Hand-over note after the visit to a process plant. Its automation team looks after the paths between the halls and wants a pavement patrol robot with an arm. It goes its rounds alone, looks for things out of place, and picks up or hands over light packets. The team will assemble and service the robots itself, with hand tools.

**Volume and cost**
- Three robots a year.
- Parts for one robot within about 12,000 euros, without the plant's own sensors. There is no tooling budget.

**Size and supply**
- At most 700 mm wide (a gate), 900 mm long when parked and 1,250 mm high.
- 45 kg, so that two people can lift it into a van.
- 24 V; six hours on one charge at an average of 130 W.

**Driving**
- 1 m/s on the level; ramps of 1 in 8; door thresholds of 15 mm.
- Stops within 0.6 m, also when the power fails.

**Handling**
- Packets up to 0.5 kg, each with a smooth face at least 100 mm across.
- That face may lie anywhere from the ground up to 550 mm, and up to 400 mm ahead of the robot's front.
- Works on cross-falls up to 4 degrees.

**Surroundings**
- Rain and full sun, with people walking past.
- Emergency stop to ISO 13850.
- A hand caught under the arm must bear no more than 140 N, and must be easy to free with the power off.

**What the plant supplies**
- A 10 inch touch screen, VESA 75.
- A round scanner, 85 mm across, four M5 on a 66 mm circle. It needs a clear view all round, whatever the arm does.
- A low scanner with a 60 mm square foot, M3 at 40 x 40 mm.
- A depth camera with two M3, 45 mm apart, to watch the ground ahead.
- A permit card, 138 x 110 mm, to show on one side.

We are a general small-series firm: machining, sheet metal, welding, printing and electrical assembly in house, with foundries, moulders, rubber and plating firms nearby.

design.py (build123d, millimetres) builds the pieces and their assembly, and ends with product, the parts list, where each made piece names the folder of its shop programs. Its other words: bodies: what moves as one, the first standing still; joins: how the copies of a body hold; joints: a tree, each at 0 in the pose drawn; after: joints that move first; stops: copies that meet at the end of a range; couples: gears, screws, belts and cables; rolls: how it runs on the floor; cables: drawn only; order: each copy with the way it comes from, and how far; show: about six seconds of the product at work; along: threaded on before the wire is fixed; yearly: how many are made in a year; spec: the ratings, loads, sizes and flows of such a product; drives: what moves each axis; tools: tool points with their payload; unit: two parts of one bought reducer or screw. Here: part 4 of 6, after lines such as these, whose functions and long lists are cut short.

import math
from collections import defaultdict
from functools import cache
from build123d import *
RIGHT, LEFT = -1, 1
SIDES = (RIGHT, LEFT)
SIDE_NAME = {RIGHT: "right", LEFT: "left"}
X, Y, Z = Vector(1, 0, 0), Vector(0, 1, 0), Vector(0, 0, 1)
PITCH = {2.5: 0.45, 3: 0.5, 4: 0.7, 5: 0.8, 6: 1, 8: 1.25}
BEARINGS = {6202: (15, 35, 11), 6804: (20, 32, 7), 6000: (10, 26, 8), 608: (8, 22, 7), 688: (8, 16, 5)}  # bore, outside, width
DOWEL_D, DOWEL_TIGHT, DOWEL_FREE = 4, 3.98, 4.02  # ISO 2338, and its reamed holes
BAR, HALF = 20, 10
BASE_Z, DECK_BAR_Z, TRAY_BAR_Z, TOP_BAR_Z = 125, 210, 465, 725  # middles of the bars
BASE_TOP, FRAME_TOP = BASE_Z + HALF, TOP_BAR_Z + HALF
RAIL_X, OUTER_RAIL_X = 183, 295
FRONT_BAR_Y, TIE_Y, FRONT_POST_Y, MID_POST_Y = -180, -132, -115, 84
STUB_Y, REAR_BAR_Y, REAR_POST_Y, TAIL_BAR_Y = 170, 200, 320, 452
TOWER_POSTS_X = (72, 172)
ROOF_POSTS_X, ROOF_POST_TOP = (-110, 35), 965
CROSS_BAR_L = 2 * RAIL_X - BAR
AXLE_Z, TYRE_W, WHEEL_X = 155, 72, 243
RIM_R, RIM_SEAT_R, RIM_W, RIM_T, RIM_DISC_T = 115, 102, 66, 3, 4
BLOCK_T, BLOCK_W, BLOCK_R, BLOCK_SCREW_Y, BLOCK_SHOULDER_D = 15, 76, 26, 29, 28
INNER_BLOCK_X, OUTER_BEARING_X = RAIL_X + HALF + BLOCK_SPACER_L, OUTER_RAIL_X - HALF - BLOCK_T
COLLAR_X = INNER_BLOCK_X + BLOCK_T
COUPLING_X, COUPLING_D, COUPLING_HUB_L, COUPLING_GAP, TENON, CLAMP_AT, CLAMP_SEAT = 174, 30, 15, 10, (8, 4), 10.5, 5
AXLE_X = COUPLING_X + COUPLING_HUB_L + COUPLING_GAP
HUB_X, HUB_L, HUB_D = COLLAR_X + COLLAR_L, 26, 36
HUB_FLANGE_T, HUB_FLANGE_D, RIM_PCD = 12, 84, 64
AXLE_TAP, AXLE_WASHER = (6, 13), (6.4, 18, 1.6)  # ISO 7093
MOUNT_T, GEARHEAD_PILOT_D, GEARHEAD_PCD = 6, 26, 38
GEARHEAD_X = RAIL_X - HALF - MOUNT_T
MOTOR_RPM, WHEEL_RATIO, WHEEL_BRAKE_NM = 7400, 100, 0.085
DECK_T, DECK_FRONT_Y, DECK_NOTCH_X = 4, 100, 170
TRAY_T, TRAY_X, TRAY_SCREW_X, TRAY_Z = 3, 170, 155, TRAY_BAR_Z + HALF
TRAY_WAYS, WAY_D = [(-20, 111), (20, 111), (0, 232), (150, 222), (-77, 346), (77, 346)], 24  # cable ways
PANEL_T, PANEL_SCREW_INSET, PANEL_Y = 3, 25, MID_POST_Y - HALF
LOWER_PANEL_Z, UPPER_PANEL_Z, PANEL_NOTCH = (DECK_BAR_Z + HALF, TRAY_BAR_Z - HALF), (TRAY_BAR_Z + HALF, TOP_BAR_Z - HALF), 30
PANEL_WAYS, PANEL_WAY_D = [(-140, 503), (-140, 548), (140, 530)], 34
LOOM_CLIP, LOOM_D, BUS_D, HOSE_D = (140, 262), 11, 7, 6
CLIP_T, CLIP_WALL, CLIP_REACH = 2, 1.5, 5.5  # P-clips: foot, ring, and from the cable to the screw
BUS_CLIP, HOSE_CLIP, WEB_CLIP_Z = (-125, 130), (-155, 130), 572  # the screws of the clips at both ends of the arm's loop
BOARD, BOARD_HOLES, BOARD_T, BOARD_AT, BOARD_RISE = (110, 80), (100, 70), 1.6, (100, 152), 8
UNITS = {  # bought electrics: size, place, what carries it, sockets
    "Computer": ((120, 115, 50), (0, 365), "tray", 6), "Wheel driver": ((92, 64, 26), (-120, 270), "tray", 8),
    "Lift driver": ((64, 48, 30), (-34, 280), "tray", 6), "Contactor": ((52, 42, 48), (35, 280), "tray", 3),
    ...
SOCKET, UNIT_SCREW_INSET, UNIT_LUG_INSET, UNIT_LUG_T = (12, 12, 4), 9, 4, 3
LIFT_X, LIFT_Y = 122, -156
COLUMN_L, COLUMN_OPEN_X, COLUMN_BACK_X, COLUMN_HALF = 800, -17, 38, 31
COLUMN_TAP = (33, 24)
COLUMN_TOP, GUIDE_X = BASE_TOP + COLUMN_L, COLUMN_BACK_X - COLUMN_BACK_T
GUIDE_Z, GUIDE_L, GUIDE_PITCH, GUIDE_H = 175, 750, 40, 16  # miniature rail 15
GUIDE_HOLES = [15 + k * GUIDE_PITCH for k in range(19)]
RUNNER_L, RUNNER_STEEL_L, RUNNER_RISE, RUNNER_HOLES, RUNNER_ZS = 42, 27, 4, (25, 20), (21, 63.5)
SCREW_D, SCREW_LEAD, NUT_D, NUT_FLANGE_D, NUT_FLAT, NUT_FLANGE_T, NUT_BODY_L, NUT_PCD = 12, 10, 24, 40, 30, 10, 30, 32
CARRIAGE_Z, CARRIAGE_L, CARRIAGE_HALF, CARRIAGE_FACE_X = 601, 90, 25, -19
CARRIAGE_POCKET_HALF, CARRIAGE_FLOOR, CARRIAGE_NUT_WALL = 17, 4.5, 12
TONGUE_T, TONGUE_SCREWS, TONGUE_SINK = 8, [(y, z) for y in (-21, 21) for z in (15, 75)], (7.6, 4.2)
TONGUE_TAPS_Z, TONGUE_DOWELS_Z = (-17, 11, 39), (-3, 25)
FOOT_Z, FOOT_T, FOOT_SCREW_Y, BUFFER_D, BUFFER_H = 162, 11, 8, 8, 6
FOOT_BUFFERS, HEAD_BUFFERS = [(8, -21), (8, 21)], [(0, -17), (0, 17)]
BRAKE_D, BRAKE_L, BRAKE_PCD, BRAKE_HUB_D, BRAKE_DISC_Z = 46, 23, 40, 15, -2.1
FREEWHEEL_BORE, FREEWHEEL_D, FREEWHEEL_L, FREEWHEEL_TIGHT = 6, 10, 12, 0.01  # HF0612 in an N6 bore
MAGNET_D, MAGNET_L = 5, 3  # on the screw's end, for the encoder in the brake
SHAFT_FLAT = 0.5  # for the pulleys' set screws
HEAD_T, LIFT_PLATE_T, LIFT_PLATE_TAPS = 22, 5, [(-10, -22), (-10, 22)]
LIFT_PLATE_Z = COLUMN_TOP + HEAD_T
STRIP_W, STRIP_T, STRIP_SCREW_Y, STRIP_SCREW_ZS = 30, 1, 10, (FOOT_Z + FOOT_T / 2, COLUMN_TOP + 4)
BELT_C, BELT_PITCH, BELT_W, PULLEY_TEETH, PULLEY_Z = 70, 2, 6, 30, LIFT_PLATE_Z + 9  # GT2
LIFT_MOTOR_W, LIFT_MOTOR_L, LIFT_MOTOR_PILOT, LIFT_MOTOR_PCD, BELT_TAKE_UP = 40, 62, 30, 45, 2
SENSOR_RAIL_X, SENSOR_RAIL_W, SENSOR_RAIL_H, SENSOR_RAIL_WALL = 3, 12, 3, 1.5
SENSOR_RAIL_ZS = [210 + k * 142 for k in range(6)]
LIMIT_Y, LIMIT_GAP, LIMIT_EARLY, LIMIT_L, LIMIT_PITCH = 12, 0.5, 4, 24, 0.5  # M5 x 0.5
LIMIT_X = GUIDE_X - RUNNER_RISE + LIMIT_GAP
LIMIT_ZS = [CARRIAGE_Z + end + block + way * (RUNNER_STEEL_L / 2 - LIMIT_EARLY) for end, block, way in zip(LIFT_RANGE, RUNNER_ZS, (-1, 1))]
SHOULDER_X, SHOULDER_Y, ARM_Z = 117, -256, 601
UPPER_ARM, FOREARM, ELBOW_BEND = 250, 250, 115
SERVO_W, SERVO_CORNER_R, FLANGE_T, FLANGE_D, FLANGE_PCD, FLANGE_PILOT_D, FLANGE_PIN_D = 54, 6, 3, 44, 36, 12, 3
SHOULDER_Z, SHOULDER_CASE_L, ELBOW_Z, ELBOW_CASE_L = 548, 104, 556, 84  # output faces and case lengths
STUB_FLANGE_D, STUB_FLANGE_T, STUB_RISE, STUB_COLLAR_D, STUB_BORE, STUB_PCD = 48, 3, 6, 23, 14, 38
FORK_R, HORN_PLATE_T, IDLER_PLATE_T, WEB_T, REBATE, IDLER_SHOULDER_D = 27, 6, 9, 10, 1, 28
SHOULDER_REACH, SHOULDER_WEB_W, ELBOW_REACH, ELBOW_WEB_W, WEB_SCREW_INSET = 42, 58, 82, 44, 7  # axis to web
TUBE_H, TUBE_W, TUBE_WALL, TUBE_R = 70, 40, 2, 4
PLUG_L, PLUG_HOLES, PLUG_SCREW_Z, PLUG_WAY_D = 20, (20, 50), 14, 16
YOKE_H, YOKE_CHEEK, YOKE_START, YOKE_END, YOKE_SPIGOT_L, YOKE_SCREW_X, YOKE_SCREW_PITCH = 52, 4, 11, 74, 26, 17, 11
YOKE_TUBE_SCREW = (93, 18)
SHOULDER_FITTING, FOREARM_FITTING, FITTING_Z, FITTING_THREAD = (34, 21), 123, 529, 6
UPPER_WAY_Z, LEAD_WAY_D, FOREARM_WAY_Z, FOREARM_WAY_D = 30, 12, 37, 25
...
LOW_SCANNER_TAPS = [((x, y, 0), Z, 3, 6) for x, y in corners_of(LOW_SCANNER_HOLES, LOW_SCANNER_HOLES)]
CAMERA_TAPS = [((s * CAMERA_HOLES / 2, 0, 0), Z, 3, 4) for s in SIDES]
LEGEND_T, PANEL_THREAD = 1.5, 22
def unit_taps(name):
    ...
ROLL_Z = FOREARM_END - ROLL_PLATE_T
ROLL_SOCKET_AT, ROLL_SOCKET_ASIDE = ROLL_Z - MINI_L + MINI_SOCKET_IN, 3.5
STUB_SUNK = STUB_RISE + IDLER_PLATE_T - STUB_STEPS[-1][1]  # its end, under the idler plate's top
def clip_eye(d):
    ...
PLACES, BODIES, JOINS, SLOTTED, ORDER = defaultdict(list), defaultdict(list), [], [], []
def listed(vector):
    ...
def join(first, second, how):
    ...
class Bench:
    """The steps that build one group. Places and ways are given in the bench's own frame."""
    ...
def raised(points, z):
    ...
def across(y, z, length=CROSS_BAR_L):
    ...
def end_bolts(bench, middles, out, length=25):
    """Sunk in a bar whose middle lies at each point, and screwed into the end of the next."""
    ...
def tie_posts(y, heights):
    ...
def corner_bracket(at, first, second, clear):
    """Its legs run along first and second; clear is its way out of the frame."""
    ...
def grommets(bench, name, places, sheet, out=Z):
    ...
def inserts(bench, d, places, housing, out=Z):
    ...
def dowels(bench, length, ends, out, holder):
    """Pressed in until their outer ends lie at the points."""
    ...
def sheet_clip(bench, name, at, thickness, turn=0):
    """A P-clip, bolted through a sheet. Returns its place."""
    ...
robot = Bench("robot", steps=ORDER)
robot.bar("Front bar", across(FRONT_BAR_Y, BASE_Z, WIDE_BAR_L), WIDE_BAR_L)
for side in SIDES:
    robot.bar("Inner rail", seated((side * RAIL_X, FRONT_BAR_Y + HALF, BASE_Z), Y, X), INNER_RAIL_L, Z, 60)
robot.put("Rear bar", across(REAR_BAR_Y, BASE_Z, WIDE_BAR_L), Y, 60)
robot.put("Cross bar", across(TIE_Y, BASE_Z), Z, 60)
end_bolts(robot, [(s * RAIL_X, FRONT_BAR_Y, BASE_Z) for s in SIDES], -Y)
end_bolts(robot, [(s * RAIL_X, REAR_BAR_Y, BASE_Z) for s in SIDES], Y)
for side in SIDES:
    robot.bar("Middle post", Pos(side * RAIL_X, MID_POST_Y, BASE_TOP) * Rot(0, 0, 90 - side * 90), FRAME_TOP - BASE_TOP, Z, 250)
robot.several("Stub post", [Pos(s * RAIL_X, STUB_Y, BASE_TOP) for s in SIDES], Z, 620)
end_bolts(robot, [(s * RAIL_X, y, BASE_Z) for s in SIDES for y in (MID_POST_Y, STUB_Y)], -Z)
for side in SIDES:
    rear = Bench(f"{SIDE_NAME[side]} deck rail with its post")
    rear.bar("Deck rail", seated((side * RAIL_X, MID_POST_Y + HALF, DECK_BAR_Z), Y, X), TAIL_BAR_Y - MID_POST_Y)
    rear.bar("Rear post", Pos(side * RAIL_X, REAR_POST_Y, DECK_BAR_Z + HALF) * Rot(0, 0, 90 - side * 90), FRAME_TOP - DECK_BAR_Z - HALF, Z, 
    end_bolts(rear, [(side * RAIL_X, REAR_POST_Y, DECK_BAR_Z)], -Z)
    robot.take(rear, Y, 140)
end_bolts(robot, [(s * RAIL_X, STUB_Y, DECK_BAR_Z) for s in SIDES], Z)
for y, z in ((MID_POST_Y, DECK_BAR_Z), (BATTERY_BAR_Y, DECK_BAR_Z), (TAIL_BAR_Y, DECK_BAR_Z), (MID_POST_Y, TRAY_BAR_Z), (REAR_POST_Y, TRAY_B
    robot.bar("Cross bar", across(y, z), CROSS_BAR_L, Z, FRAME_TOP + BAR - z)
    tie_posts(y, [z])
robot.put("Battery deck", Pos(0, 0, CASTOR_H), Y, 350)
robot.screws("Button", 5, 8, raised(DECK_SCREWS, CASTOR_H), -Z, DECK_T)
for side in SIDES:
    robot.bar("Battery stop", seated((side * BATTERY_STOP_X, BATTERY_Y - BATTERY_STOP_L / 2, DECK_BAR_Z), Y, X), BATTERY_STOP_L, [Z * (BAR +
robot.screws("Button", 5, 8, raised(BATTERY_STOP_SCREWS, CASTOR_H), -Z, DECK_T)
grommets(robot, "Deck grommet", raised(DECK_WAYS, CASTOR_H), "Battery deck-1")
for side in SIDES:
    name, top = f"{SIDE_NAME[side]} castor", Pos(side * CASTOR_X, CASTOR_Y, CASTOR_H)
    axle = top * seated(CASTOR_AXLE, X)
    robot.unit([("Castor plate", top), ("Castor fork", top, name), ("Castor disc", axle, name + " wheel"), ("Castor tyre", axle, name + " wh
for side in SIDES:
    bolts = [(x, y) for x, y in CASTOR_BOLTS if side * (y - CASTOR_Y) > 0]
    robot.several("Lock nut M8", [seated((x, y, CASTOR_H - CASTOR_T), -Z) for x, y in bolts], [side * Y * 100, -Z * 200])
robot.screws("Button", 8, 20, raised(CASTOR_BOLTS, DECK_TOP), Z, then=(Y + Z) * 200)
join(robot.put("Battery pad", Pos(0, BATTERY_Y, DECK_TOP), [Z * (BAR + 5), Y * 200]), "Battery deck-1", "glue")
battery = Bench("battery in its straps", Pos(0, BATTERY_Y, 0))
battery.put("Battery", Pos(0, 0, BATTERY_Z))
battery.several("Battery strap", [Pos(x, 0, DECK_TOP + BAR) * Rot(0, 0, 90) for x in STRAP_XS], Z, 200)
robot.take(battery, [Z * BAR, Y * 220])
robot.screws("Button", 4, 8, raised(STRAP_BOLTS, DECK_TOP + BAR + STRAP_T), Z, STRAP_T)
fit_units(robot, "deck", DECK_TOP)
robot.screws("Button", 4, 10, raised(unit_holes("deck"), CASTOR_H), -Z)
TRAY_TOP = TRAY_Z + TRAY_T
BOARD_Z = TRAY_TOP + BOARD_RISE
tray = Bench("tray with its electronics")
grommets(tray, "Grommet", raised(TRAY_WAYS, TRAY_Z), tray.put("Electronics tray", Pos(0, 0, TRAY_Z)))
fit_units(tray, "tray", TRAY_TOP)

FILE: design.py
tray.screws("Socket", 3, 6, raised(unit_holes("tray"), TRAY_TOP + UNIT_LUG_T), Z)
BUS_ANCHOR = (sheet_clip(tray, "Bus clip", (*BUS_CLIP, TRAY_TOP), TRAY_T) * Pos(clip_eye(BUS_D))).position
HOSE_ANCHOR = (sheet_clip(tray, "Hose clip", (*HOSE_CLIP, TRAY_TOP), TRAY_T, 180) * Pos(clip_eye(HOSE_D))).position
tray.several("Board standoff", [Pos(x, y, TRAY_TOP) for x, y in BOARD_SCREWS], Z, 70)
tray.screws("Button", 3, 6, raised(BOARD_SCREWS, TRAY_Z), -Z)
tray.put("Power board", Pos(*BOARD_AT, BOARD_Z), Z, 70)
tray.screws("Button", 3, 6, raised(BOARD_SCREWS, BOARD_Z + BOARD_T), Z)
robot.take(tray, Z, 280)
robot.screws("Button", 5, 8, raised(TRAY_SCREWS, TRAY_TOP), Z, TRAY_T)

PANEL_FRAME = seated((0, PANEL_Y, 0), -Y, X)
panel = Bench("lower panel with its clip", PANEL_FRAME)
panel.put("Lower bay panel")
sheet_clip(panel, "Loom clip", (LOOM_CLIP[0] + LOOM_D, LOOM_CLIP[1], PANEL_T), PANEL_T)
robot.take(panel, [(0, -30, 0), (0, 0, 530)])
bay = robot.seen_from(PANEL_FRAME)
grommets(bay, "Panel grommet", raised(PANEL_WAYS, 0), bay.put("Upper bay panel", Location(), Y, 280))
bay.screws("Button", 4, 8, raised(panel_screws(LOWER_PANEL_Z) + panel_screws(UPPER_PANEL_Z), PANEL_T), Z, PANEL_T)

robot.bar("Cross bar", across(REAR_POST_Y, TOP_BAR_Z), CROSS_BAR_L, Z, 40)
tie_posts(REAR_POST_Y, [TOP_BAR_Z])
roof = Bench("roof bar with its posts")
roof.put("Roof bar", across(MID_POST_Y, TOP_BAR_Z))
roof.several("Roof post", [Pos(x, MID_POST_Y, FRAME_TOP) for x in ROOF_POSTS_X], Z, 30)
end_bolts(roof, [(x, MID_POST_Y, TOP_BAR_Z) for x in ROOF_POSTS_X], -Z)
robot.take(roof, Z, 40)
tie_posts(MID_POST_Y, [TOP_BAR_Z])
for side in SIDES:
    robot.bar("Front post", Pos(side * RAIL_X, FRONT_POST_Y, BASE_TOP) * Rot(0, 0, 90 - side * 90), FRAME_TOP - BASE_TOP, -Y, 100)
end_bolts(robot, [(s * RAIL_X, FRONT_POST_Y, BASE_Z) for s in SIDES], -Z)
for side in SIDES:
    corner_bracket((side * RAIL_X, FRONT_POST_Y + HALF, BASE_TOP), Y, Z, side * X * 150)
robot.put("Lift bar", across(FRONT_POST_Y, DECK_BAR_Z), -Y, 100)
robot.bar("Lift bar", across(FRONT_POST_Y, TOP_BAR_Z), CROSS_BAR_L, -Y, 100)
tie_posts(FRONT_POST_Y, [DECK_BAR_Z, TOP_BAR_Z])
for side in SIDES:
    for name, start, end in (("Front side rail", FRONT_POST_Y + HALF, MID_POST_Y - HALF), ("Rear side rail", MID_POST_Y + HALF, REAR_POST_Y - HALF)):
        robot.bar(name, seated((side * RAIL_X, start, TOP_BAR_Z), Y, X), end - start, Z, 260)
        for y, way in ((start, Y), (end, -Y)):
            corner_bracket((side * RAIL_X, y, TOP_BAR_Z - HALF), way, -Z, side * X * 150)

# ---- Wheel drives
AXLE_FRAME = {s: seated((0, 0, AXLE_Z), s * X, s * Y) for s in SIDES}


def clamp_hub(bench, at, way, shaft, wheel):
    """One half of the coupling."""
    join(bench.put("Coupling hub", at, way, 40, wheel), shaft, "clamp")
    bench.seen_from(bench.frame * at).screws("Socket", 4, 12, [(-CLAMP_AT, CLAMP_SEAT, COUPLING_HUB_L / 2)], Y, body=wheel)


for side in SIDES:
    frame, wheel = AXLE_FRAME[side], f"{SIDE_NAME[side]} wheel"
    corner = robot.seen_from(frame)
    block = Bench(f"{wheel} inner block", frame)
    housing = block.put("Bearing block", Pos(0, 0, INNER_BLOCK_X))
    inner, outer = block.bearing(6202, Pos(0, 0, COLLAR_X - BEARINGS[6202][2]), Z, wheel, "frame")
    axle = block.put("Axle", Pos(0, 0, AXLE_X), Z, 60, wheel)
    for name, (_, middle, floor) in zip(("Coupling key", "Hub key"), AXLE_KEYWAYS):
        block.put(name, seated((floor, 0, AXLE_X + middle), X, Z), X, 60, wheel)
    join(outer, housing, "press")
    join(inner, axle, "press")
    clamp_hub(block, seated((0, 0, AXLE_X + COUPLING_HUB_L), -Z, X), -Z, axle, wheel)
    corner.put("Block spacer", Pos(0, BASE_Z - AXLE_Z, RAIL_X + HALF), Z, 130)
    corner.take(block, Z, 130)

    motor, gearhead, quarter = Bench(f"{wheel} motor", frame), Pos(0, 0, GEARHEAD_X), Rot(0, 0, 90)
    *_, shaft = motor.unit([("Wheel gearhead", gearhead), ("Wheel brake", gearhead), ("Wheel motor", gearhead), ("Gearhead shaft", gearhead * quarter, wheel)])
    motor.put("Motor mount", seated((0, 0, GEARHEAD_X + MOUNT_T), -Z, -X), Z, 60)
    motor.screws("Socket", 4, 12, raised(circle_of(GEARHEAD_PCD, 4, 45), GEARHEAD_X + MOUNT_T), Z)
    clamp_hub(motor, Pos(0, 0, COUPLING_X) * quarter, Z, shaft, wheel)
    motor.put("Coupling disc", Pos(0, 0, COUPLING_X + COUPLING_HUB_L), Z, 20, wheel)
    corner.take(motor, [(0, 0, -30), (0, 630, 0)])
    corner.screws("Socket", 5, 60, raised(BLOCK_SCREWS, GEARHEAD_X), -Z)  # the same two screws line up mount, rail, spacer and block

    rolling = Bench(f"{wheel} on its hub", frame, wheel)
    rolling.unit([("Rim", Pos(0, 0, WHEEL_X)), ("Tyre", Pos(0, 0, WHEEL_X))])
    rolling.put("Wheel hub", Pos(0, 0, HUB_X), -Z, 70)
    rolling.screws("Socket", 8, 16, raised(circle_of(RIM_PCD, 4, 45), WHEEL_X + RIM_DISC_Z + RIM_DISC_T), Z)
    corner.take(rolling, Z, 110)
    corner.put("Axle spacer", Pos(0, 0, HUB_X + HUB_L), Z, 40, wheel)

    block = Bench(f"{wheel} outer block", frame)
    housing = block.put("Bearing block", seated((0, 0, OUTER_RAIL_X - HALF), -Z, -X))
    inner, outer = block.bearing(6202, Pos(0, 0, OUTER_BEARING_X), -Z, wheel, "frame")
    join(outer, housing, "press")
    corner.take(block, Z, 60)
    robot.put("Outer rail", seated((side * OUTER_RAIL_X, FRONT_BAR_Y - HALF, BASE_Z), Y, side * X), side * X, 60)
    end_bolts(robot, [(side * OUTER_RAIL_X, y, BASE_Z) for y in (FRONT_BAR_Y, REAR_BAR_Y)], side * X)
    end_bolts(robot, [(side * OUTER_RAIL_X, s * BLOCK_SCREW_Y, BASE_Z) for s in SIDES], side * X)  # last, where the axle has put the block
    corner.put("Axle washer", Pos(0, 0, OUTER_BEARING_X + BEARINGS[6202][2]), Z, 40, wheel)
    corner.screws("Button", 6, 12, [(0, 0, OUTER_BEARING_X + BEARINGS[6202][2] + AXLE_WASHER[2])], Z, body=wheel)

# ---- Lift
LIFT_FRAME = Pos(LIFT_X, LIFT_Y, 0)
lift = Bench("lift", LIFT_FRAME)
lift.put("Lift column", Pos(0, 0, BASE_TOP))
lift.put("Guide rail", Pos(GUIDE_X, 0, GUIDE_Z), -X, 60)
lift.screws("Socket", 3, 10, [(GUIDE_X - 5.5, 0, GUIDE_Z + z) for z in GUIDE_HOLES], -X)
lift.step([lift.place("Guide runner", Pos(GUIDE_X, 0, CARRIAGE_Z + z), "carriage") for z in RUNNER_ZS], Z, 400)
lift.put("Carriage", Pos(0, 0, CARRIAGE_Z), -X, 50, "carriage")
lift.screws("Socket", 3, 8, [(RUNNER_X - CARRIAGE_FLOOR, y, CARRIAGE_Z + z) for y, z in RUNNER_SCREWS], -X, body="carriage")

foot = Bench("foot of the lift", LIFT_FRAME)
housing = foot.put("Foot block", Pos(0, 0, FOOT_Z))
foot_ring, outer = foot.bearing(608, Pos(0, 0, SCREW_FOOT - BEARINGS[608][2]), Z, "lift screw", "frame")
join(outer, housing, "press")
foot.several("Buffer", [Pos(x, y, SCREW_FOOT) for x, y in FOOT_BUFFERS], Z, 20)
lift.take(foot, -X, 70)
lift.screws("Socket", 4, 12, [(COLUMN_BACK_X, s * FOOT_SCREW_Y, FOOT_Z + FOOT_T / 2) for s in SIDES], X)
# A sleeve through the column's open foot backs the foot bearing's inner ring as the screw goes in; the brake follows.
lift.unit([("Ball screw", Location(), "lift screw"), ("Ball nut", Pos(0, 0, CARRIAGE_Z + CARRIAGE_L), "carriage")], Z, 820)
join(foot_ring, "Ball screw-1", "press")  # only a push fit: the journal slides in the ring as the column warms
brake = Bench("lift brake with its freewheel", LIFT_FRAME * Pos(0, 0, FOOT_Z))
_, disc = brake.unit([("Lift brake", Location()), ("Lift brake disc", Location(), "lift screw")])
join(brake.put("Freewheel", Pos(0, 0, BRAKE_DISC_Z - FREEWHEEL_L), -Z, 30, "lift screw"), disc, "press")
lift.take(brake, -Z, 40)
lift.screws("Socket", 3, 30, raised(circle_of(BRAKE_PCD, 3), FOOT_Z - BRAKE_L), -Z)
join(lift.put("Encoder magnet", Pos(0, 0, SCREW_END - MAGNET_L), -Z, 20, "lift screw"), "Ball screw-1", "glue")
lift.screws("Socket", 4, 16, raised(circle_of(NUT_PCD, 4, 45), CARRIAGE_Z + CARRIAGE_L + NUT_FLANGE_T), Z, body="carriage")

head = Bench("head of the lift", LIFT_FRAME)
housing = head.put("Head block", Pos(0, 0, COLUMN_TOP))
for k in range(2):
    inner, outer = head.bearing(6000, Pos(0, 0, SCREW_SHOULDER + k * BEARINGS[6000][2]), Z, "lift screw", "frame")
    join(outer, housing, "press")
head.several("Buffer", [seated((x, y, COLUMN_TOP), -Z) for x, y in HEAD_BUFFERS], -Z, 20)
lift.take(head, Z, 70)
lift.put("Bearing lock nut", Pos(0, 0, LIFT_PLATE_Z), Z, 40, "lift screw")
LIFT_PLATE_TOP = LIFT_PLATE_Z + LIFT_PLATE_T
lift.put("Lift plate", Pos(0, 0, LIFT_PLATE_Z), Z, 40)
lift.screws("Socket", 5, 40, [(COLUMN_TAP[0], s * COLUMN_TAP[1], LIFT_PLATE_TOP) for s in SIDES], Z)
lift.screws("Socket", 4, 12, raised(LIFT_PLATE_TAPS, LIFT_PLATE_TOP), Z)
lift.unit([("Lift motor", Pos(0, BELT_C, LIFT_PLATE_Z)), ("Lift motor shaft", Pos(0, BELT_C, LIFT_PLATE_Z), "lift motor")], -Z, 60)
lift.screws("Socket", 3, 10, [(x, BELT_C + y, LIFT_PLATE_TOP) for x, y in circle_of(LIFT_MOTOR_PCD, 4, 45)], Z)
# Both pulleys go on in the belt, which passes no flange. The motor is then drawn back, and its screws are tightened.
PULLEYS = ((0, "lift screw"), (BELT_C, "lift motor"))
pulleys = Bench("pulleys in their belt", LIFT_FRAME)
pulleys.step([pulleys.place("Pulley", Pos(0, y, PULLEY_Z), body) for y, body in PULLEYS])
pulleys.put("Belt", Pos(0, 0, PULLEY_Z + (PULLEY_HUB_L + PULLEY_L) / 2))
pulleys.steps[-1]["in_place"] = "wound"  # an endless belt, laid round the loose pulleys
lift.take(pulleys, Z, 30)
for y, body in PULLEYS:
    lift.put("Set screw", seated((4 - SHAFT_FLAT + 6, y, PULLEY_Z + PULLEY_HUB_L / 2), X), X, 20, body)
lift.put("Belt cover", Pos(0, 0, LIFT_PLATE_TOP), Z, 40)
lift.screws("Socket", 3, 8, raised(BELT_COVER_SCREWS, LIFT_PLATE_TOP + 3), Z)
lift.put("Cover strip", seated((COLUMN_OPEN_X, 0, 0), -X, -Y), -X, 20)
lift.screws("Button", 3, 6, [(COLUMN_OPEN_X - STRIP_T, y, z) for y, z in STRIP_SCREWS], -X)
tongue = Bench("tongue with its dowels", LIFT_FRAME, "carriage")
dowels(tongue, 12, [(TONGUE_X + TONGUE_T / 2, TONGUE_FRONT - WEB_T / 2, CARRIAGE_Z + z) for z in TONGUE_DOWELS_Z], -Y, tongue.put("Tongue", seated((TONGUE_X, 0, CARRIAGE_Z), X, Y)))
lift.take(tongue, -X, 20)
lift.screws("Socket", 4, 12, [(TONGUE_X + TONGUE_SINK[1], y, CARRIAGE_Z + z) for y, z in TONGUE_SCREWS], -X, body="carriage")
lift.put("Sensor rail", Pos(SENSOR_RAIL_X, -COLUMN_HALF - SENSOR_RAIL_H, BASE_TOP + 2), -Y, 20)
lift.screws("Socket", 3, 6, [(SENSOR_RAIL_X, -COLUMN_HALF - SENSOR_RAIL_H, z) for z in SENSOR_RAIL_ZS], -Y)
lift.several("Limit switch", [seated((LIMIT_X, LIMIT_Y, z), X) for z in LIMIT_ZS], X, 20)
robot.take(lift, -Y, 170)
COLUMN_BOLT_X = LIFT_X + COLUMN_TAP[0]
end_bolts(robot, [(COLUMN_BOLT_X, FRONT_POST_Y, z) for z in (DECK_BAR_Z, TOP_BAR_Z)], Y, 20)
for x in TOWER_POSTS_X:
    robot.bar("Tower post", Pos(x, FRONT_BAR_Y, BASE_TOP), LIFT_PLATE_Z - BASE_TOP, -Y, 60)
end_bolts(robot, [(x, FRONT_BAR_Y, BASE_Z) for x in (*TOWER_POSTS_X, COLUMN_BOLT_X)], -Z)
robot.screws("Button", 5, 16, [(x, FRONT_BAR_Y, LIFT_PLATE_TOP) for x in TOWER_POSTS_X], Z)

# ---- Screen, scanners, camera and stop button
join(robot.put("Bar clip", Pos(BAR_CLIP_X, FRONT_POST_Y, TOP_BAR_Z), -Y, 100), "Lift bar-2", "clamp")
WEBCAM_Z = TOP_BAR_Z - HALF - WEBCAM_PLATE_T
webcam = Bench("bay camera on its plate", Pos(WEBCAM_X, WEBCAM_Y, WEBCAM_Z))
webcam.put("Webcam plate")
webcam.unit([("Bay camera", Location()), ("Bay camera front", Location())], -Z, 20)
webcam.screws("Button", 4, 8, raised(WEBCAM_SCREWS, WEBCAM_PLATE_T), Z)
robot.take(webcam, [(0, 0, -10), (-30, 0, 0), (0, -160, 0)])
robot.screws("Button", 4, 8, [(WEBCAM_X + x, FRONT_POST_Y, WEBCAM_Z) for x, _ in WEBCAM_SCREWS], -Z, WEBCAM_PLATE_T)

MAST_Z = ROOF_POST_TOP + BRIDGE_T
bridge = Bench("bridge with the screen and the roof scanner")
grommets(bridge, "Grommet", [(0, SCANNER_Y, ROOF_POST_TOP)], bridge.put("Sensor bridge"))
bridge.put("Mast", Pos(0, SCANNER_Y, MAST_Z), Z, 30)
bridge.unit([("Roof scanner base", Pos(0, SCANNER_Y, MAST_Z + MAST_H)), ("Roof scanner head", Pos(0, SCANNER_Y, MAST_Z + MAST_H + SCANNER_BASE_H), "scanner head")], Z, 30)
bridge.screws("Socket", 5, 30, raised(SCANNER_SCREWS, ROOF_POST_TOP), -Z)
slope = bridge.seen_from(SCREEN_PLANE.location)
for side in SIDES:
    slope.bar("Screen strut", seated((side * VESA / 2, STRUT_FROM, HALF), Y, X), STRUT_L, Z, 60)
slope.unit([("Screen", Pos(0, SCREEN_AT, BAR)), ("Screen glass", Pos(0, SCREEN_AT, BAR))], Z, 40)
slope.screws("Socket", 4, 30, raised(VESA_SCREWS, -BRIDGE_T), -Z)
box = Bench("switch box with its inserts", SCREEN_PLANE.location * Pos(0, SWITCH_BOX_AT, BAR))
inserts(box, 4, raised(SWITCH_PLATE_SCREWS, SWITCH_BOX[2]), box.put("Switch box"))
slope.take(box, Z, 40)
front = bridge.seen_from(box.frame)
front.screws("Button", 4, 8, raised(SWITCH_BOX_SCREWS, BOSS_SEAT), Z, BOSS_SEAT)
plate = front.put("Switch plate", Pos(0, 0, SWITCH_BOX[2]), Z, 20)
front.screws("Bright button", 4, 8, raised(SWITCH_PLATE_SCREWS, SWITCH_BOX[2] + SWITCH_PLATE_T), Z)
join(front.put("Mode switch", Pos(0, 0, SWITCH_BOX[2] + SWITCH_PLATE_T), Z, 30), plate, "snap")
robot.take(bridge, Z, 290)
robot.screws("Button", 5, 8, [(SCREEN_X + s * BRIDGE_SCREW_X, BRIDGE_Y + BRIDGE_T, TOP_BAR_Z) for s in SIDES], Y, BRIDGE_T)
robot.screws("Button", 5, 16, [(x, MID_POST_Y, MAST_Z) for x in ROOF_POSTS_X], Z)

cradle = Bench("low scanner in its cradle", Pos(0, LOW_SCANNER_Y, LOW_SCANNER_Z))
cradle.put("Scanner cradle")
cradle.put("Low scanner", Location(), Z, 30)
cradle.screws("Socket", 3, 10, raised(corners_of(LOW_SCANNER_HOLES, LOW_SCANNER_HOLES), -5), -Z)
robot.take(cradle, -Y, 50)
robot.screws("Button", 5, 12, [(s * CRADLE_SCREW_X, FRONT_BAR_Y, LOW_SCANNER_Z) for s in SIDES], Z, LOW_SCANNER_Z - BASE_TOP)

STOP_FRAME = seated((STOP_FACE_X, STOP_Y, STOP_Z), -X, -Y)
housing = Bench("stop housing with its inserts", STOP_FRAME)
inserts(housing, 3, raised(corners_of(*STOP_PLATE_HOLES), 0), housing.put("Stop housing"))
robot.take(housing, -X, 150)
stop, STOP_SEAT = robot.seen_from(STOP_FRAME), STOP_PLATE_T + LEGEND_T
stop.screws("Button", 4, 8, raised(STOP_SCREWS, BOSS_SEAT - STOP_DEPTH), Z, BOSS_SEAT)
stop.put("Stop plate", Location(), Z, 100)
stop.screws("Bright button", 3, 6, raised(corners_of(*STOP_PLATE_HOLES), STOP_PLATE_T), Z)
stop.put("Stop legend", Pos(0, 0, STOP_PLATE_T), Z, 100)
stop.unit([("Stop body", Pos(0, 0, STOP_SEAT)), ("Stop head", Pos(0, 0, STOP_SEAT), "stop button")], Z, 140)
stop.put("Panel nut", seated((0, 0, -WALL), -Z), [-Z * 60, Y * 420])


# ---- Shell: its sections are pinned and glued together at their bare ribs, and screwed to the frame
def glued(name, sections, seams, pins):
    """sections: (name, the way it comes from); seams: pairs of their numbers. The pins go in while the glue is wet."""
    group = Bench(name)
    copies = [group.put(section, Location(), way, 60) for section, way in sections]
    for first, second in seams:
        join(copies[first], copies[second], "glue")
    for at, way, section in pins:
        join(group.put("Seam pin", seated(Vector(at) - way * SEAM_PIN[1] / 2, way), way, SEAM_PIN[1] + 1), section + "-1", "glue")
    return group


def fasten(fixings):
    for out in (X, -X, Y, -Y, Z):
        if seats := [Vector(at) + out * BOSS_SEAT for at, way in fixings if way == out]:
            robot.screws("Bright button", 4, 8, seats, out, BOSS_SEAT)


for side in SIDES:
    hand = SIDE_NAME[side].capitalize()
    lower = glued(f"{SIDE_NAME[side]} skirt", [(f"{hand} wheel skirt", None), (f"{hand} fender", -Y), (f"{hand} rear skirt", Y)], [(0, 1), (0, 2)], skirt_pins(side))
    inserts(lower, 5, [(side * FENDER_LUG_X, FRONT_BAR_Y, SKIRT_Z)], f"{hand} fender-1", -Z)
    robot.take(lower, side * X, 330)
    fasten(SKIRT_FIXINGS[side])
    end_bolts(robot, [(side * FENDER_LUG_X, FRONT_BAR_Y, BASE_Z)], -Z, 20)
    flank = glued(f"{SIDE_NAME[side]} flank", [(f"{hand} lower flank", None), (f"{hand} upper flank", Z), (f"{hand} lower quarter", Y), (f"{hand} upper quarter", Y)],
                  [(0, 1), (0, 2), (1, 3), (2, 3)], flank_pins(side))
    robot.take(flank, side * X, 200)
    fasten(FLANK_FIXINGS[side])
    join(robot.put("Edge strip", seated((side * (FENDER_IN_X + EDGE_STRIP_L / 2) - EDGE_STRIP_L / 2, FRONT_BAR_Y - HALF, BASE_Z), X, Y), -Y, 110), "Front bar-1", "glue")
for k, name in enumerate(("Lower pillar", "Middle pillar", "Upper pillar")):
    robot.put(name, Location(), -Y, 180)
    fasten(PILLAR_FIXINGS[2 * k:2 * k + 2])

hood = glued("hood", [("Front hood", None), ("Tower cap", X), ("Right rear hood", Y), ("Left rear hood", Y)], [(0, 1), (0, 2), (1, 3), (2, 3)], hood_pins())
grommets(hood, "Roof grommet", [(0, SCANNER_Y, ROOF_Z - WALL)], "Front hood-1")
BROW_FRAME = brow_plane(CAMERA_X, CAMERA_Z).location
camera = Bench("depth camera on its wedge", BROW_FRAME)
camera.put("Camera wedge")
aimed = camera.seen_from(BROW_FRAME * CAMERA_SEAT.location)
aimed.unit([("Depth camera", Location()), ("Camera glass", Location())], Z, 20)
aimed.screws("Button", 3, 8, [(s * CAMERA_HOLES / 2, 0, -5) for s in SIDES], -Z)
brow, lugs = hood.seen_from(BROW_FRAME), [(s * CAMERA_LUG_X, CAMERA_LUG_Y) for s in SIDES]
grommets(brow, "Brow grommet", [(CAMERA_WAY_X - CAMERA_X, 0, -WALL)], "Front hood-1")
brow.take(camera, Z, 130)
brow.screws("Socket", 3, 12, raised(lugs, BOSS_SEAT), Z)
brow.several("Lock nut M3", [seated((x, y, -WALL), -Z) for x, y in lugs], -Z, 15)
robot.take(hood, Z, 420)
fasten(HOOD_FIXINGS)  # the two at the rear lie deep, and take a driver with a 200 mm blade

hatch = Bench("service cover with its switches and socket")
cover = hatch.put("Service cover")
join(hatch.put("Cover seal", Location(), Y, 140), cover, "glue")
for side, name in ((RIGHT, "Main switch"), (0, "Reset switch"), (LEFT, "Charging socket")):
    hatch.put(name, seated(hatch_pad(side), Y, X), Y, 60)
    hatch.put("Panel nut", seated(hatch_pad(side) - Y * HATCH_PAD_T, -Y), -Y, 120)
join(hatch.put("Socket cap", seated(hatch_pad(LEFT) + Y * 4, Y), Y, 20), "Charging socket-1", "press")
robot.take(hatch, Y, 180)
fasten(HATCH_FIXINGS)
backing = robot.put("Plate backing", seated((-BODY_X, *SLEEVE_AT), -X, -Y), -X, 90)
join(backing, "Right lower flank-1", "glue")  # both are taped on
join(robot.put("Test plate", seated((-BODY_X - CARD_T, *CARD_AT), -X, -Y), -X, 90), backing, "glue")

# ---- Arm
ELBOW_AT = Vector(SHOULDER_X - UPPER_ARM, SHOULDER_Y, 0)
FORWARD = (-X).rotate(Axis.Z, -ELBOW_BEND)  # along the forearm
SIDEWAYS = Z.cross(FORWARD)
FOREARM_FRAME, ROLL_FRAME = (seated(ELBOW_AT + Z * z, FORWARD, SIDEWAYS) for z in (ARM_Z, ARM_Z - WRIST_DROP))
WRIST_AT = ELBOW_AT + FORWARD * FOREARM + Z * (ARM_Z - WRIST_DROP)
SHOULDER_FORK, ELBOW_FORK = seated((SHOULDER_X, SHOULDER_Y, SHOULDER_Z), Z, Y), seated(ELBOW_AT + Z * ELBOW_Z, Z, FORWARD)
SWING_FORK = seated(WRIST_AT - SIDEWAYS * SWING_SPAN / 2, SIDEWAYS, -Z)


def fit_servo(bench, name, at, case_l, fork, flange_body, way=None):
    """A joint servo with the stub that it turns on at the top."""
    bench.unit([(f"{name} servo", at), (f"{name} flange", fork, flange_body)], way, 80)
    top = bench.seen_from(at * Pos(0, 0, FLANGE_T + case_l))
    stub = top.put("Idler stub", Location(), Z, 20)
    top.screws("Button", 3, 8, raised(circle_of(STUB_PCD, 4, 45), STUB_FLANGE_T), Z)
    return stub


def fit_plug(bench, tube, grommet, way_z):
    """A plug on z = 0, and the tube over it, with the grommet in its top."""
    bench.put("Tube plug", Location(), Z, 30)
    bench.screws("Socket", 4, 30, raised(corners_of(*PLUG_HOLES), PLUG_L), Z)
    tube = bench.put(tube, Location(), Z, 40)
    join(bench.put(grommet, seated((0, TUBE_H / 2 - TUBE_WALL, way_z), Y, Z), Y, 20), tube, "snap")
    for side in SIDES:
        bench.screws("Button", 4, 8, [(side * TUBE_W / 2, y, PLUG_L / 2) for y in (-PLUG_SCREW_Z, PLUG_SCREW_Z)], side * X)


def fit_idler(bench, name, gap, thickness, number, inner_body):
    """The fork's second plate, with its bearing; z = 0 is the inner face of the horn plate."""
    group = Bench(name.lower() + " with its bearing", bench.frame, bench.body)
    housing = group.put(name, seated((0, 0, gap + thickness), -Z, X))
    inner, outer = group.bearing(number, Pos(0, 0, gap), -Z, inner_body, bench.body)
    join(outer, housing, "press")
    bench.take(group, Z, 30)
    return inner


def cap_idler(bench, gap, stub):
    """Shuts the bearing and the hollow stub against rain. The bush comes on its lead, which is plugged in first."""
    top = gap + IDLER_PLATE_T
    bench.put("Idler cap", Pos(0, 0, top), Z, 20)
    bench.screws("Socket", 3, 6, raised(CAP_SCREWS, top + CAP_T), Z)
    join(bench.put("Cable bush", Pos(0, 0, top - STUB_SUNK), Z, 20, "upper arm"), stub, "press")


def plate_screws(reach, web_t, width, z):
    return [(reach + web_t / 2, y, z) for y in web_screws(width)]

HEAD_FRAME = seated(WRIST_AT - Z * (SWING_REACH + SWING_WEB_T + STEM_L + HEAD_PLATE_T), Z, FORWARD)  # under the head plate
RING_Z = -PILLAR_L - HEAD_RING_T
cup = Bench("suction cup on its ring", HEAD_FRAME, "head")
cup.put("Head ring", Pos(0, 0, RING_Z))
cup.put("Vacuum sensor", Pos(-HEAD_SENSOR_AT, 0, -PILLAR_L), Z, 20)
cup.screws("Button", 3, 10, raised(HEAD_SENSOR_SCREWS, RING_Z), -Z)
holder, _ = cup.unit([("Pad holder", Pos(0, 0, RING_Z)), ("Suction pad", Pos(0, 0, RING_Z))], -Z, 40)
join(cup.put("Pad filter", Pos(0, 0, RING_Z + FILTER_Z), -Z, 20), holder, "press")
cup.put("Pad nut", Pos(0, 0, -PILLAR_L), Z, 30)
cup.several("Head standoff", [Pos(x, y, -PILLAR_L) for x, y in PILLARS], Z, 30)
cup.screws("Button", 3, 12, raised(PILLARS, RING_Z), -Z)
tool = Bench("suction head", HEAD_FRAME, "head")
tool.put("Swing web", Pos(0, 0, HEAD_PLATE_T + STEM_L))
tool.put("Stem", Pos(0, 0, HEAD_PLATE_T), -Z, 20)
tool.put("Head plate", Location(), -Z, 20)
tool.screws("Socket", 4, 70, raised(STEM_SCREWS, 0), -Z)
tool.take(cup, -Z, 20)
tool.screws("Button", 3, 10, raised(PILLARS, HEAD_PLATE_T), Z)

wrist = Bench("wrist", ROLL_FRAME, "forearm")
housing = wrist.put("Roll plate", Pos(0, 0, ROLL_Z))
rings = [wrist.bearing(6804, Pos(0, 0, FOREARM_END - ROLL_SEAT_L), Z, "wrist", "forearm")]
wrist.put("Roll spacer", Pos(0, 0, FOREARM_END - ROLL_SEAT_L + BEARINGS[6804][2]), Z, 30)
# The front bearing is pressed on the hub first. A stepped sleeve then pushes the collar and the outer ring home together, with the anvil under the rear inner ring.
spindle = Bench("roll hub with its front bearing", ROLL_FRAME, "wrist")
hub = spindle.put("Roll hub", Pos(0, 0, ROLL_Z + FLANGE_T))
rings.append(spindle.bearing(6804, Pos(0, 0, FOREARM_END - BEARINGS[6804][2]), -Z, "wrist", "forearm"))
wrist.take(spindle, Z, 30)
for inner, outer in rings:
    join(outer, housing, "press")
    join(inner, hub, "press")
wrist.unit([("Roll servo", Pos(0, 0, ROLL_Z)), ("Roll horn", Pos(0, 0, ROLL_Z), "wrist")], -Z, 20)
wrist.screws("Button", 3, 30, raised(MINI_FACE_TAPS, FOREARM_END), Z)
wrist.body = "wrist"
wrist.put("Wrist bracket", Pos(0, 0, WRIST_START), Z, 20)
wrist.screws("Socket", 2.5, 35, raised(circle_of(HORN_PCD, 4, 45), WRIST_START + WRIST_BASE_T), Z)
servo = seated((-MINI_L / 2, 0, FOREARM), -X, Y)
wrist.unit([("Swing servo", servo), ("Swing horn", servo, "head")], Z, 50)
for side in SIDES:
    wrist.screws("Button", 3, 8, [(x, side * (MINI_W / 2 + WRIST_CHEEK), FOREARM - back) for back, x in MINI_SIDE_TAPS], side * Y)
fork = Bench("wrist", SWING_FORK, "head", wrist.steps)
fork.put("Swing horn plate", Pos(0, 0, -SWING_HORN_T), -Z, 20)
fork.screws("Socket", 2.5, 10, raised(circle_of(HORN_PCD, 4, 45), -SWING_HORN_T), -Z)
fork.take(tool, [(0, 0, 3), (60, 0, 0)])
fork.screws("Socket", 3, 10, plate_screws(SWING_REACH, SWING_WEB_T, STEM_W, -SWING_HORN_T), -Z)
fit_idler(fork, "Swing idler plate", SWING_SPAN, SWING_IDLER_T, 688, "wrist")  # its inner ring slides on the idler pin up to the collar, so no pressing force goes through the servo
fork.screws("Socket", 3, 12, plate_screws(SWING_REACH, SWING_WEB_T, STEM_W, SWING_SPAN + SWING_IDLER_T), Z)

forearm = Bench("forearm", FOREARM_FRAME, "forearm")
forearm.put("Elbow web", Pos(0, ELBOW_Z + ELBOW_GAP / 2 - ARM_Z, ELBOW_REACH))
fit_plug(forearm.seen_from(FOREARM_FRAME * Pos(0, 0, FOREARM_START)), "Forearm tube", "Forearm grommet", FOREARM_WAY_Z)
# The hose under the elbow passes below its axis, so it keeps its length and stays under the fork and the yoke at every angle.
BOW = [ELBOW_AT + Vector(x, y, FITTING_Z) for x, y in ((24, 0), (-6, 24), (12, 72))]
FOREARM_PORT = forearm.point((0, -TUBE_H / 2, FOREARM_FITTING))
BOW_END = Vector(FOREARM_PORT.X, FOREARM_PORT.Y, FITTING_Z)
BOW_WAY = (BOW[-1] - BOW_END).normalized()
forearm.seen_from(seated(FOREARM_PORT, Z, BOW_WAY)).put("Hose elbow", Location(), -Z, 30)
forearm.put("Fitting nut", seated((0, TUBE_WALL - TUBE_H / 2, FOREARM_FITTING), Y, Z), [Y * FITTING_BARB, Z * 90])
forearm.take(wrist, Z, 80)
for side in SIDES:
    forearm.screws("Button", 3, 8, [(side * TUBE_W / 2, ROLL_SCREW_Z, ROLL_SCREW_AT)], side * X)
forearm.screws("Button", 3, 8, [(0, TUBE_H / 2, ROLL_SCREW_AT)], Y)

arm = Bench("arm", body="upper arm")
SHOULDER_STUB = fit_servo(arm, "Shoulder", seated((SHOULDER_X, SHOULDER_Y, SHOULDER_Z), Z, -X), SHOULDER_CASE_L, SHOULDER_FORK, "carriage")
fit_plug(arm.seen_from(seated((SHOULDER_X - SERVO_W / 2, SHOULDER_Y, ARM_Z), -X, -Y)), "Upper arm tube", "Upper arm grommet", UPPER_WAY_Z)
yoke = arm.seen_from(Pos(ELBOW_AT + Z * ARM_Z))
# The hose is fed through the grommet and out of the tube's end, and is pushed home there; the bus lead is laid in the spigot's channel.
# With the four screws out, the yoke draws off and frees both.
manifold = Bench("yoke with its connectors", yoke.frame, "upper arm")
manifold.put("Elbow yoke")
_, connector = (manifold.put("Hose connector", seated(mouth, way), -way, 20) for mouth, way, _ in YOKE_PORTS)
yoke.take(manifold, -X, 60)
for side in SIDES:
    yoke.screws("Bright button", 4, 8, [(YOKE_TUBE_SCREW[0], side * TUBE_W / 2, s * YOKE_TUBE_SCREW[1]) for s in SIDES], side * Y)
ELBOW_STUB = fit_servo(arm, "Elbow", Pos(ELBOW_AT + Z * ELBOW_Z), ELBOW_CASE_L, ELBOW_FORK, "forearm", -X)
for side in SIDES:
    yoke.screws("Bright button", 3, 8, [(YOKE_SCREW_X, side * (SERVO_W / 2 + YOKE_CHEEK), z) for z in YOKE_SCREWS_Z], side * Y)
fork = Bench("arm", ELBOW_FORK, "forearm", arm.steps)
fork.put("Elbow horn plate", Pos(0, 0, -HORN_PLATE_T), -Z, 30)
fork.screws("Socket", 3, 12, raised(circle_of(FLANGE_PCD, 6, 30), -HORN_PLATE_T), -Z)
fork.take(forearm, [(0, 0, 3), (120, 0, 0)])
fork.screws("Socket", 4, 16, plate_screws(ELBOW_REACH, WEB_T, ELBOW_WEB_W, -HORN_PLATE_T), -Z)
join(fit_idler(fork, "Elbow idler plate", ELBOW_GAP, IDLER_PLATE_T, 6804, "upper arm"), ELBOW_STUB, "press")
fork.screws("Socket", 4, 16, plate_screws(ELBOW_REACH, WEB_T, ELBOW_WEB_W, ELBOW_GAP + IDLER_PLATE_T), Z)
cap_idler(fork, ELBOW_GAP, ELBOW_STUB)
TOP_PORT, YOKE_PORT = (yoke.point(mouth - way * PORT_FLOOR) for mouth, way, _ in YOKE_PORTS)  # the floors of the connectors' ports
join(arm.put("Long hose elbow", Pos(YOKE_PORT), -Z, 30), connector, "clamp")  # the collet grips its stem

fork = Bench("robot", SHOULDER_FORK, "carriage", ORDER)
shoulder_web = fork.seen_from(seated((SHOULDER_X, SHOULDER_Y + SHOULDER_REACH + WEB_T, SHOULDER_Z + SHOULDER_GAP / 2), -Y, X))
shoulder_web.put("Shoulder web", Location(), Z, 90)
shoulder_web.screws("Button", 4, 20, raised(SHOULDER_WEB_SCREWS, WEB_T), Z)
web_side = fork.seen_from(seated((SHOULDER_X - SHOULDER_WEB_W / 2, SHOULDER_Y + SHOULDER_REACH + WEB_T / 2, WEB_CLIP_Z), -X, Y))
web_side.put("Bus clip", Location(), Z, 20)
web_side.screws("Button", 4, 8, [(0, 0, CLIP_T)], Z)
CARRIAGE_ANCHOR = web_side.point(clip_eye(BUS_D))
BUS_PLUG_AT = Vector(CARRIAGE_ANCHOR.X, CARRIAGE_ANCHOR.Y, BUS_PLUG_Z)
robot.put("Bus plug", Pos(BUS_PLUG_AT), -Y, 100, "carriage")
fork.put("Shoulder horn plate", Pos(0, 0, -HORN_PLATE_T), -X, 120)
fork.screws("Socket", 4, 16, plate_screws(SHOULDER_REACH, WEB_T, SHOULDER_WEB_W, -HORN_PLATE_T), -Z)
fork.put("Hose coupler", Pos(*SHOULDER_FITTING, -HORN_PLATE_T), -Z, 30)
robot.take(arm, [(0, 0, 6), (0, -340, 0)])
fork.screws("Socket", 3, 12, raised(circle_of(FLANGE_PCD, 6, 30), -HORN_PLATE_T), -Z)
join(fit_idler(fork, "Shoulder idler plate", SHOULDER_GAP, IDLER_PLATE_T, 6804, "upper arm"), SHOULDER_STUB, "press")
fork.screws("Socket", 4, 16, plate_screws(SHOULDER_REACH, WEB_T, SHOULDER_WEB_W, SHOULDER_GAP + IDLER_PLATE_T), Z)
cap_idler(fork, SHOULDER_GAP, SHOULDER_STUB)


def on_forearm(along, aside, z):
    return ELBOW_AT + FORWARD * along + SIDEWAYS * aside + Z * z


# The ends of the sleeves over shoulder and elbow, and the way into each
SHOULDER_CUFF = Vector(102, -239, 697), Vector(-2, 2, 0.4).normalized()
ELBOW_CUFFS = [(on_forearm(0, 0, 668), Z), (on_forearm(ROLL_SOCKET_AT, -ROLL_SOCKET_ASIDE - 1, 648), Z)]
for (at, way), body in ((SHOULDER_CUFF, "carriage"), *((end, "forearm") for end in ELBOW_CUFFS)):
    robot.put("Sleeve cuff", seated(at, way), Z, 20, body)


# ======================================================================== what each piece is

PROFILE, PLATE, SHEET = "aluminium 6063-T6", "aluminium 6061-T6", "aluminium 5052-H32"
SHELL_SECTIONS = [f"{hand} {section}" for hand in ("Right", "Left") for section in ("fender", "wheel skirt", "rear skirt", "lower flank", "upper flank", "lower quarter", "upper quarter", "rear hood")]
MADE = {  # (material, finish): pieces
    ("ASA", "#f1f1f6 paint"): SHELL_SECTIONS + ["Lower pillar", "Middle pillar", "Upper pillar", "Front hood", "Tower cap", "Service cover"],
    (PROFILE, "aluminium"): ["Front bar", "Rear bar", "Inner rail", "Outer rail", "Cross bar", "Lift bar", "Roof bar", "Front post", "Middle post", "Rear post", "Stub post", "Deck rail",
                             "Front side rail", "Rear side rail", "Battery stop", "Tower post", "Roof post", "Screen strut", "Sensor rail"],
    (PROFILE, "#1b1b1d anodised aluminium"): ["Upper arm tube", "Forearm tube", "Stem"],
    (PLATE, "aluminium"): ["Bearing block", "Block spacer", "Motor mount", "Wheel hub", "Lift column", "Foot block", "Head block", "Mast", "Roll spacer"],
    (PLATE, "#1b1b1d anodised aluminium"): ["Carriage", "Tongue", "Shoulder web", "Shoulder horn plate", "Shoulder idler plate", "Elbow web", "Elbow horn plate", "Elbow idler plate", "Idler stub", "Tube plug",
                                            "Elbow yoke", "Roll plate", "Roll hub", "Wrist bracket", "Swing horn plate", "Swing idler plate", "Swing web"],
    (SHEET, "aluminium"): ["Battery deck", "Electronics tray", "Battery strap", "Lift plate", "Sensor bridge", "Switch plate", "Webcam plate", "Head plate", "Cover strip"],
    (SHEET, "#1b1b1d anodised aluminium"): ["Stop plate", "Idler cap"],
    ("steel C45", "blackened steel"): ["Axle"],
    ("ABS", "white plastic"): ["Lower bay panel", "Upper bay panel", "Plate backing"],
    ("ABS", "#3f86e0 plastic"): ["Test plate"],
    ("acrylic", "#1d4486 plastic"): ["Head ring"],
    ("PETG", "black plastic"): ["Stop housing", "Camera wedge"],
    ("PETG", "#232a48 plastic"): ["Belt cover"],
    ("PETG", "light grey plastic"): ["Scanner cradle", "Switch box"],
    ("rubber EPDM", "black rubber"): ["Edge strip"],
    ("foam", "black rubber"): ["Battery pad"],
    ("FR4", "green"): ["Power board"],
}


def female(taps):
    return [{"male": False, "d": d, "pitch": PITCH[d], "from": listed(at), "to": listed(Vector(at) + along * depth)} for at, along, d, depth in taps]


def thread(male, d, pitch, start, end):
    """A thread along a bought piece's z axis."""
    return [{"male": male, "d": d, "pitch": pitch, "from": [0, 0, start], "to": [0, 0, end]}]


def sold_as(name, material, finish, grams, threads=None):
    return {"bought": name, "material": material, "finish": finish, "grams": grams} | ({"threads": threads} if threads else {})


STEEL, CASTING, PLASTIC = "mild steel S235", "aluminium A380", "ABS"
GEARMOTOR = f"DC gear motor 24 V 150 W, {MOTOR_RPM} rpm, {WHEEL_RATIO}:1, with 500-line encoder and a spring brake of {WHEEL_BRAKE_NM} Nm with hand release"
PAD = "bellows vacuum pad 88, NBR, on a holder with M12 spigot and push-in port 4"
WHEEL, CASTOR = "pneumatic wheel 12.5 x 2.75 on an aluminium rim of 8 inch, 4 bolts", "swivel plate castor 150, rubber tread, 100 kg"
BALL_SCREW, LIFT_BRAKE = "ball screw 12 x 10 with flange nut and wipers, ends machined, the freewheel's journal hardened and ground", "spring brake 24 V 6 W, 0.4 Nm, bore 10, with an encoder for a magnet on the shaft"
LIFT_MOTOR = "servo motor 24 V 60 W, 0.19 Nm, 40 square, multi-turn absolute encoder"
SHOULDER_SERVO, ELBOW_SERVO = (f"bus servo actuator 24 V {watts} W, 250:1, absolute encoder, IP65 with sealed plugs" for watts in (40, 20))
ROLL_SERVO = "bus servo 24 V 8 W, 200:1, absolute encoder, IP65 with sealed plugs"
SWING_SERVO = ROLL_SERVO + ", with idler pin"
ROOF_SCANNER, STOP = "3D laser scanner 12 V 12 W, 32 beams, head on a brushless motor", "emergency stop button 22 mm, 40 mm head, twist release, 2 NC 24 V 3 A"
CAMERA_UNIT, WEBCAM_UNIT, SCREEN_UNIT = "stereo depth camera, USB 5 V 3 W", "wide-angle camera, USB 5 V 1 W", "touch screen 10 inch, 12 V 6 W, VESA 75"
BLACK, GREY = "black plastic", "#a9abb0 paint"
ELECTRICS = {  # what is ordered, finish, grams
    "Computer": ("mini computer 12 V 45 W", "dark grey paint", 900), "Wheel driver": ("dual motor driver 24 V, 2 x 20 A, encoder and enable inputs", "black paint", 150),
    "Lift driver": ("servo driver 24 V 8 A, limit, enable and second encoder inputs, with a bus terminal", "black paint", 110), "Contactor": ("contactor 24 V coil 3 W, 50 A, with mirror contact", BLACK, 180),
    "Converter": ("DC converter 24 V to 12 V 10 A, outputs limited to 7 A and 3 A", "aluminium", 240), "Network hub": ("USB and Ethernet hub with RS-485 port, 12 V 5 W", BLACK, 90),
    "Radio stop": ("radio stop receiver 24 V 1 W, two relay contacts 3 A", BLACK, 35), "Vacuum pump": ("diaphragm vacuum pump 24 V 12 W, 12 l/min", "aluminium", 320),
    "Vent valve": ("3/2 solenoid valve 24 V 2 W, normally open", BLACK, 60), "Inertial unit": ("inertial unit, USB 5 V 0.5 W", "#b02020 paint", 30),
    "Main fuse": ("fuse holder with 40 A fuse", BLACK, 50), "Shunt regulator": ("shunt regulator 30 V 50 W", "aluminium", 120),
    "Charging fuse": ("fuse holder with 10 A fuse", BLACK, 20), "Fuse block": ("blade fuse block 32 V, two feeds and a minus bar, with fuses of 30, 10, 7.5, 5, 3 and 2 A", BLACK, 100),
    "Safety relay": ("safety relay 24 V 2 W, two channels, monitored reset, 3 contacts 6 A", "#e0a818 plastic", 150),
    "Water trap": ("water separator for vacuum, 6 mm ports, with a drain that opens when the line is vented", BLACK, 60),
    "Relief valve": (f"vacuum relief valve, spring-loaded, set to {RELIEF_MBAR} mbar, 20 l/min, 6 mm ports", BLACK, 25)}
GROMMETS = {"Grommet": (WAY_D, TRAY_T), "Deck grommet": (WAY_D, DECK_T), "Panel grommet": (PANEL_WAY_D, PANEL_T), "Brow grommet": (CAMERA_WAY_D, WALL),
            "Upper arm grommet": (LEAD_WAY_D, TUBE_WALL), "Roof grommet": (SCANNER_D + 4, WALL)}
BOUGHT = {
    **{f"Bearing {number} {ring} ring": {"bought": f"BEARING {number}"} for number in BEARINGS for ring in ("inner", "outer")},
    **{f"Slot nut M{d}": sold_as(f"slot nut M{d} with spring ball, for slot 6", STEEL, "zinc steel", 2, thread(False, d, PITCH[d], 1.3, -3.1)) for d in (4, 5)},
    **{f"Lock nut M{d}": {"bought": f"ISO10511 M{d}"} for d in (3, 4, 8)},
    **{name: sold_as(ordered, CASTING if "paint" in finish or finish == "aluminium" else PLASTIC, finish, grams, UNITS[name][2] == "deck" and female(unit_taps(name)))
       for name, (ordered, finish, grams) in ELECTRICS.items()},
    "Set screw": {"bought": "ISO4026 M4x6"},
    "Fitting nut": {"bought": f"ISO4035 M{FITTING_THREAD}"},
    "Seam pin": {"bought": f"ISO2338 {SEAM_PIN[0]}x{SEAM_PIN[1]}"},
    f"Dowel {DOWEL_D}x12": {"bought": f"ISO2338 {DOWEL_D}x12"},
    **{f"Insert M{d}": {"bought": f"INSERT M{d}x{length}"} for d, (_, length) in INSERTS.items()},
    "Corner bracket": sold_as("cast corner bracket 28 x 28 for profile 20", CASTING, "aluminium", 11),
    "Coupling key": sold_as("parallel key DIN6885 A 4 x 4 x 14, steel C45", "steel C45", "steel", 2),
    "Hub key": sold_as("parallel key DIN6885 A 5 x 5 x 22, steel C45", "steel C45", "steel", 4),
    "Coupling hub": sold_as("clamping hub of an Oldham coupling 30, 25 Nm, bore 12 with keyway", "stainless steel 304", "steel", 70, female([CLAMP_TAP])),
    "Coupling disc": sold_as("bronze disc of an Oldham coupling 30, 25 Nm", "phosphor bronze", "brass", 42),
    "Axle spacer": sold_as("spacer sleeve 15.1 x 20 x 10", STEEL, "zinc steel", 11),
    "Axle washer": sold_as("large washer ISO7093 M6", STEEL, "zinc steel", 3),
    "Board standoff": sold_as("hexagon standoff M3 x 8", "brass C360", "nickel", 1.3, thread(False, 3, 0.5, 0, BOARD_RISE)),
    "Head standoff": sold_as("aluminium hexagon standoff M3 x 50", PLATE, "aluminium", 3, thread(False, 3, 0.5, 0, PILLAR_L)),
    "Rim": sold_as(WHEEL, "aluminium A356", "aluminium", 950),
    "Tyre": sold_as(WHEEL, "rubber", "black rubber", 1150),
    "Wheel gearhead": sold_as(GEARMOTOR, STEEL, "black paint", 420, female(GEARHEAD_TAPS)),
    "Wheel brake": sold_as(GEARMOTOR, STEEL, "black paint", 170),
    "Wheel motor": sold_as(GEARMOTOR, STEEL, "#6c7478 paint", 360),
    "Gearhead shaft": sold_as(GEARMOTOR, "steel C45", "steel", 40),
    "Castor plate": sold_as(CASTOR, STEEL, "#b9b48c paint", 260),
    "Castor fork": sold_as(CASTOR, STEEL, "#b9b48c paint", 380),
    "Castor disc": sold_as(CASTOR, STEEL, "#4f6878 paint", 200),
    "Castor tyre": sold_as(CASTOR, "rubber", "black rubber", 260),
    "Guide rail": sold_as("miniature linear guide rail 15 x 750", "stainless steel 420", "steel", 790),
    "Guide runner": sold_as("miniature linear guide ball block 15, with wipers", "stainless steel 420", "steel", 59, female(RUNNER_TAPS)),
    "Ball screw": sold_as(BALL_SCREW, "hardened shaft steel", "steel", 660, thread(True, 10, 1, LIFT_PLATE_Z - 1, PULLEY_Z - 1)),
    "Ball nut": sold_as(BALL_SCREW, "bearing steel 100Cr6", "steel", 150),
    "Bearing lock nut": sold_as("bearing lock nut M10 x 1", STEEL, "blackened steel", 6, thread(False, 10, 1, 0, 7.5)),
    "Lift brake": sold_as(LIFT_BRAKE, STEEL, "zinc steel", 190),
    "Lift brake disc": sold_as(LIFT_BRAKE, STEEL, "steel", 20),
    "Freewheel": sold_as("drawn cup roller clutch HF0612, 6 x 10 x 12, 1.7 Nm", "bearing steel 100Cr6", "steel", 3),
    "Encoder magnet": sold_as(f"encoder magnet {MAGNET_D} x {MAGNET_L}, neodymium, magnetised across", STEEL, "nickel", 0.4),
    "Buffer": sold_as("rubber buffer 8 x 6 on an M3 stud", "rubber", "black rubber", 1, thread(True, 3, 0.5, 0, -5)),

    # The limit switches are never touched: they sense the guide's blocks across a gap.
    "Limit switch": sold_as("inductive proximity switch M5 x 0.5, range 1 mm, 24 V 10 mA", "stainless steel 304", "steel", 4, thread(True, 5, LIMIT_PITCH, 0, COLUMN_BACK_X - LIMIT_X)),
    "Lift motor": sold_as(LIFT_MOTOR, CASTING, "black paint", 420, female(LIFT_MOTOR_TAPS)),
    "Lift motor shaft": sold_as(LIFT_MOTOR, "steel C45", "steel", 18),
    "Pulley": sold_as("timing pulley GT2, 30 teeth, bore 8", PLATE, "aluminium", 9, female([((8, 0, PULLEY_HUB_L / 2), -X, 4, 4)])),
    "Belt": sold_as("timing belt GT2 200 x 6", "rubber CR", "black rubber", 2),
    "Shoulder servo": sold_as(SHOULDER_SERVO, PLATE, "#1b1b1d anodised aluminium", 650, female(SHOULDER_TAPS)),
    "Shoulder flange": sold_as(SHOULDER_SERVO, PLATE, "#1b1b1d anodised aluminium", 60, female(FLANGE_TAPS)),
    "Elbow servo": sold_as(ELBOW_SERVO, PLATE, "#1b1b1d anodised aluminium", 480, female(ELBOW_TAPS)),
    "Elbow flange": sold_as(ELBOW_SERVO, PLATE, "#1b1b1d anodised aluminium", 60, female(FLANGE_TAPS)),
    "Roll servo": sold_as(ROLL_SERVO, PLATE, "#1b1b1d anodised aluminium", 150, female(ROLL_TAPS)),
    "Roll horn": sold_as(ROLL_SERVO, PLATE, "#1b1b1d anodised aluminium", 12, female(HORN_TAPS)),
    "Swing servo": sold_as(SWING_SERVO, PLATE, "#1b1b1d anodised aluminium", 155, female(SWING_TAPS)),
    "Swing horn": sold_as(SWING_SERVO, PLATE, "#1b1b1d anodised aluminium", 12, female(HORN_TAPS)),
    "Pad holder": sold_as(PAD, PLATE, "#1b1b1d anodised aluminium", 50, thread(True, PAD_THREAD, 1, 0, 14)),
    "Suction pad": sold_as(PAD, "rubber NBR", "dark grey rubber", 20),
    "Pad filter": sold_as("filter disc 30 x 2 for a vacuum pad, porous polyethylene, 40 micron", "HDPE", "white plastic", 1),
    "Pad nut": sold_as("thin nut M12 x 1", "brass C360", "nickel", 5, thread(False, PAD_THREAD, 1, 0, 4)),
    "Vacuum sensor": sold_as("in-line vacuum sensor 24 V 0.5 W, RS-485, push-in ports 6 and 4", PLASTIC, "#6b4238 plastic", 18, female(HEAD_SENSOR_TAPS)),
    **{name: sold_as(f"{kind} for 6 mm hose, brass with a white sleeve, M{FITTING_THREAD} stud", "brass C360", "white plastic", grams, thread(True, FITTING_THREAD, PITCH[FITTING_THREAD], 0, FITTING_STUD))
       for name, kind, grams in (("Hose elbow", "swivelling push-in bulkhead elbow with barb", 22), ("Hose connector", "straight push-in connector with sealing washer", 7),
                                 ("Hose coupler", "push-in bulkhead coupler with barb", 16))},
    "Long hose elbow": sold_as("long plug-in elbow, 6 mm stem, push-in port for 6 mm hose", "PBT-GF30", "white plastic", 5),
    "Roof scanner base": sold_as(ROOF_SCANNER, PLATE, GREY, 450, female(SCANNER_TAPS)),
    "Roof scanner head": sold_as(ROOF_SCANNER, PLATE, GREY, 550),
    "Low scanner": sold_as("2D laser scanner 12 V 8 W, 30 m", "PC", BLACK, 230, female(LOW_SCANNER_TAPS)),
    "Depth camera": sold_as(CAMERA_UNIT, PLATE, "#e4e4e6 paint", 68, female(CAMERA_TAPS)),
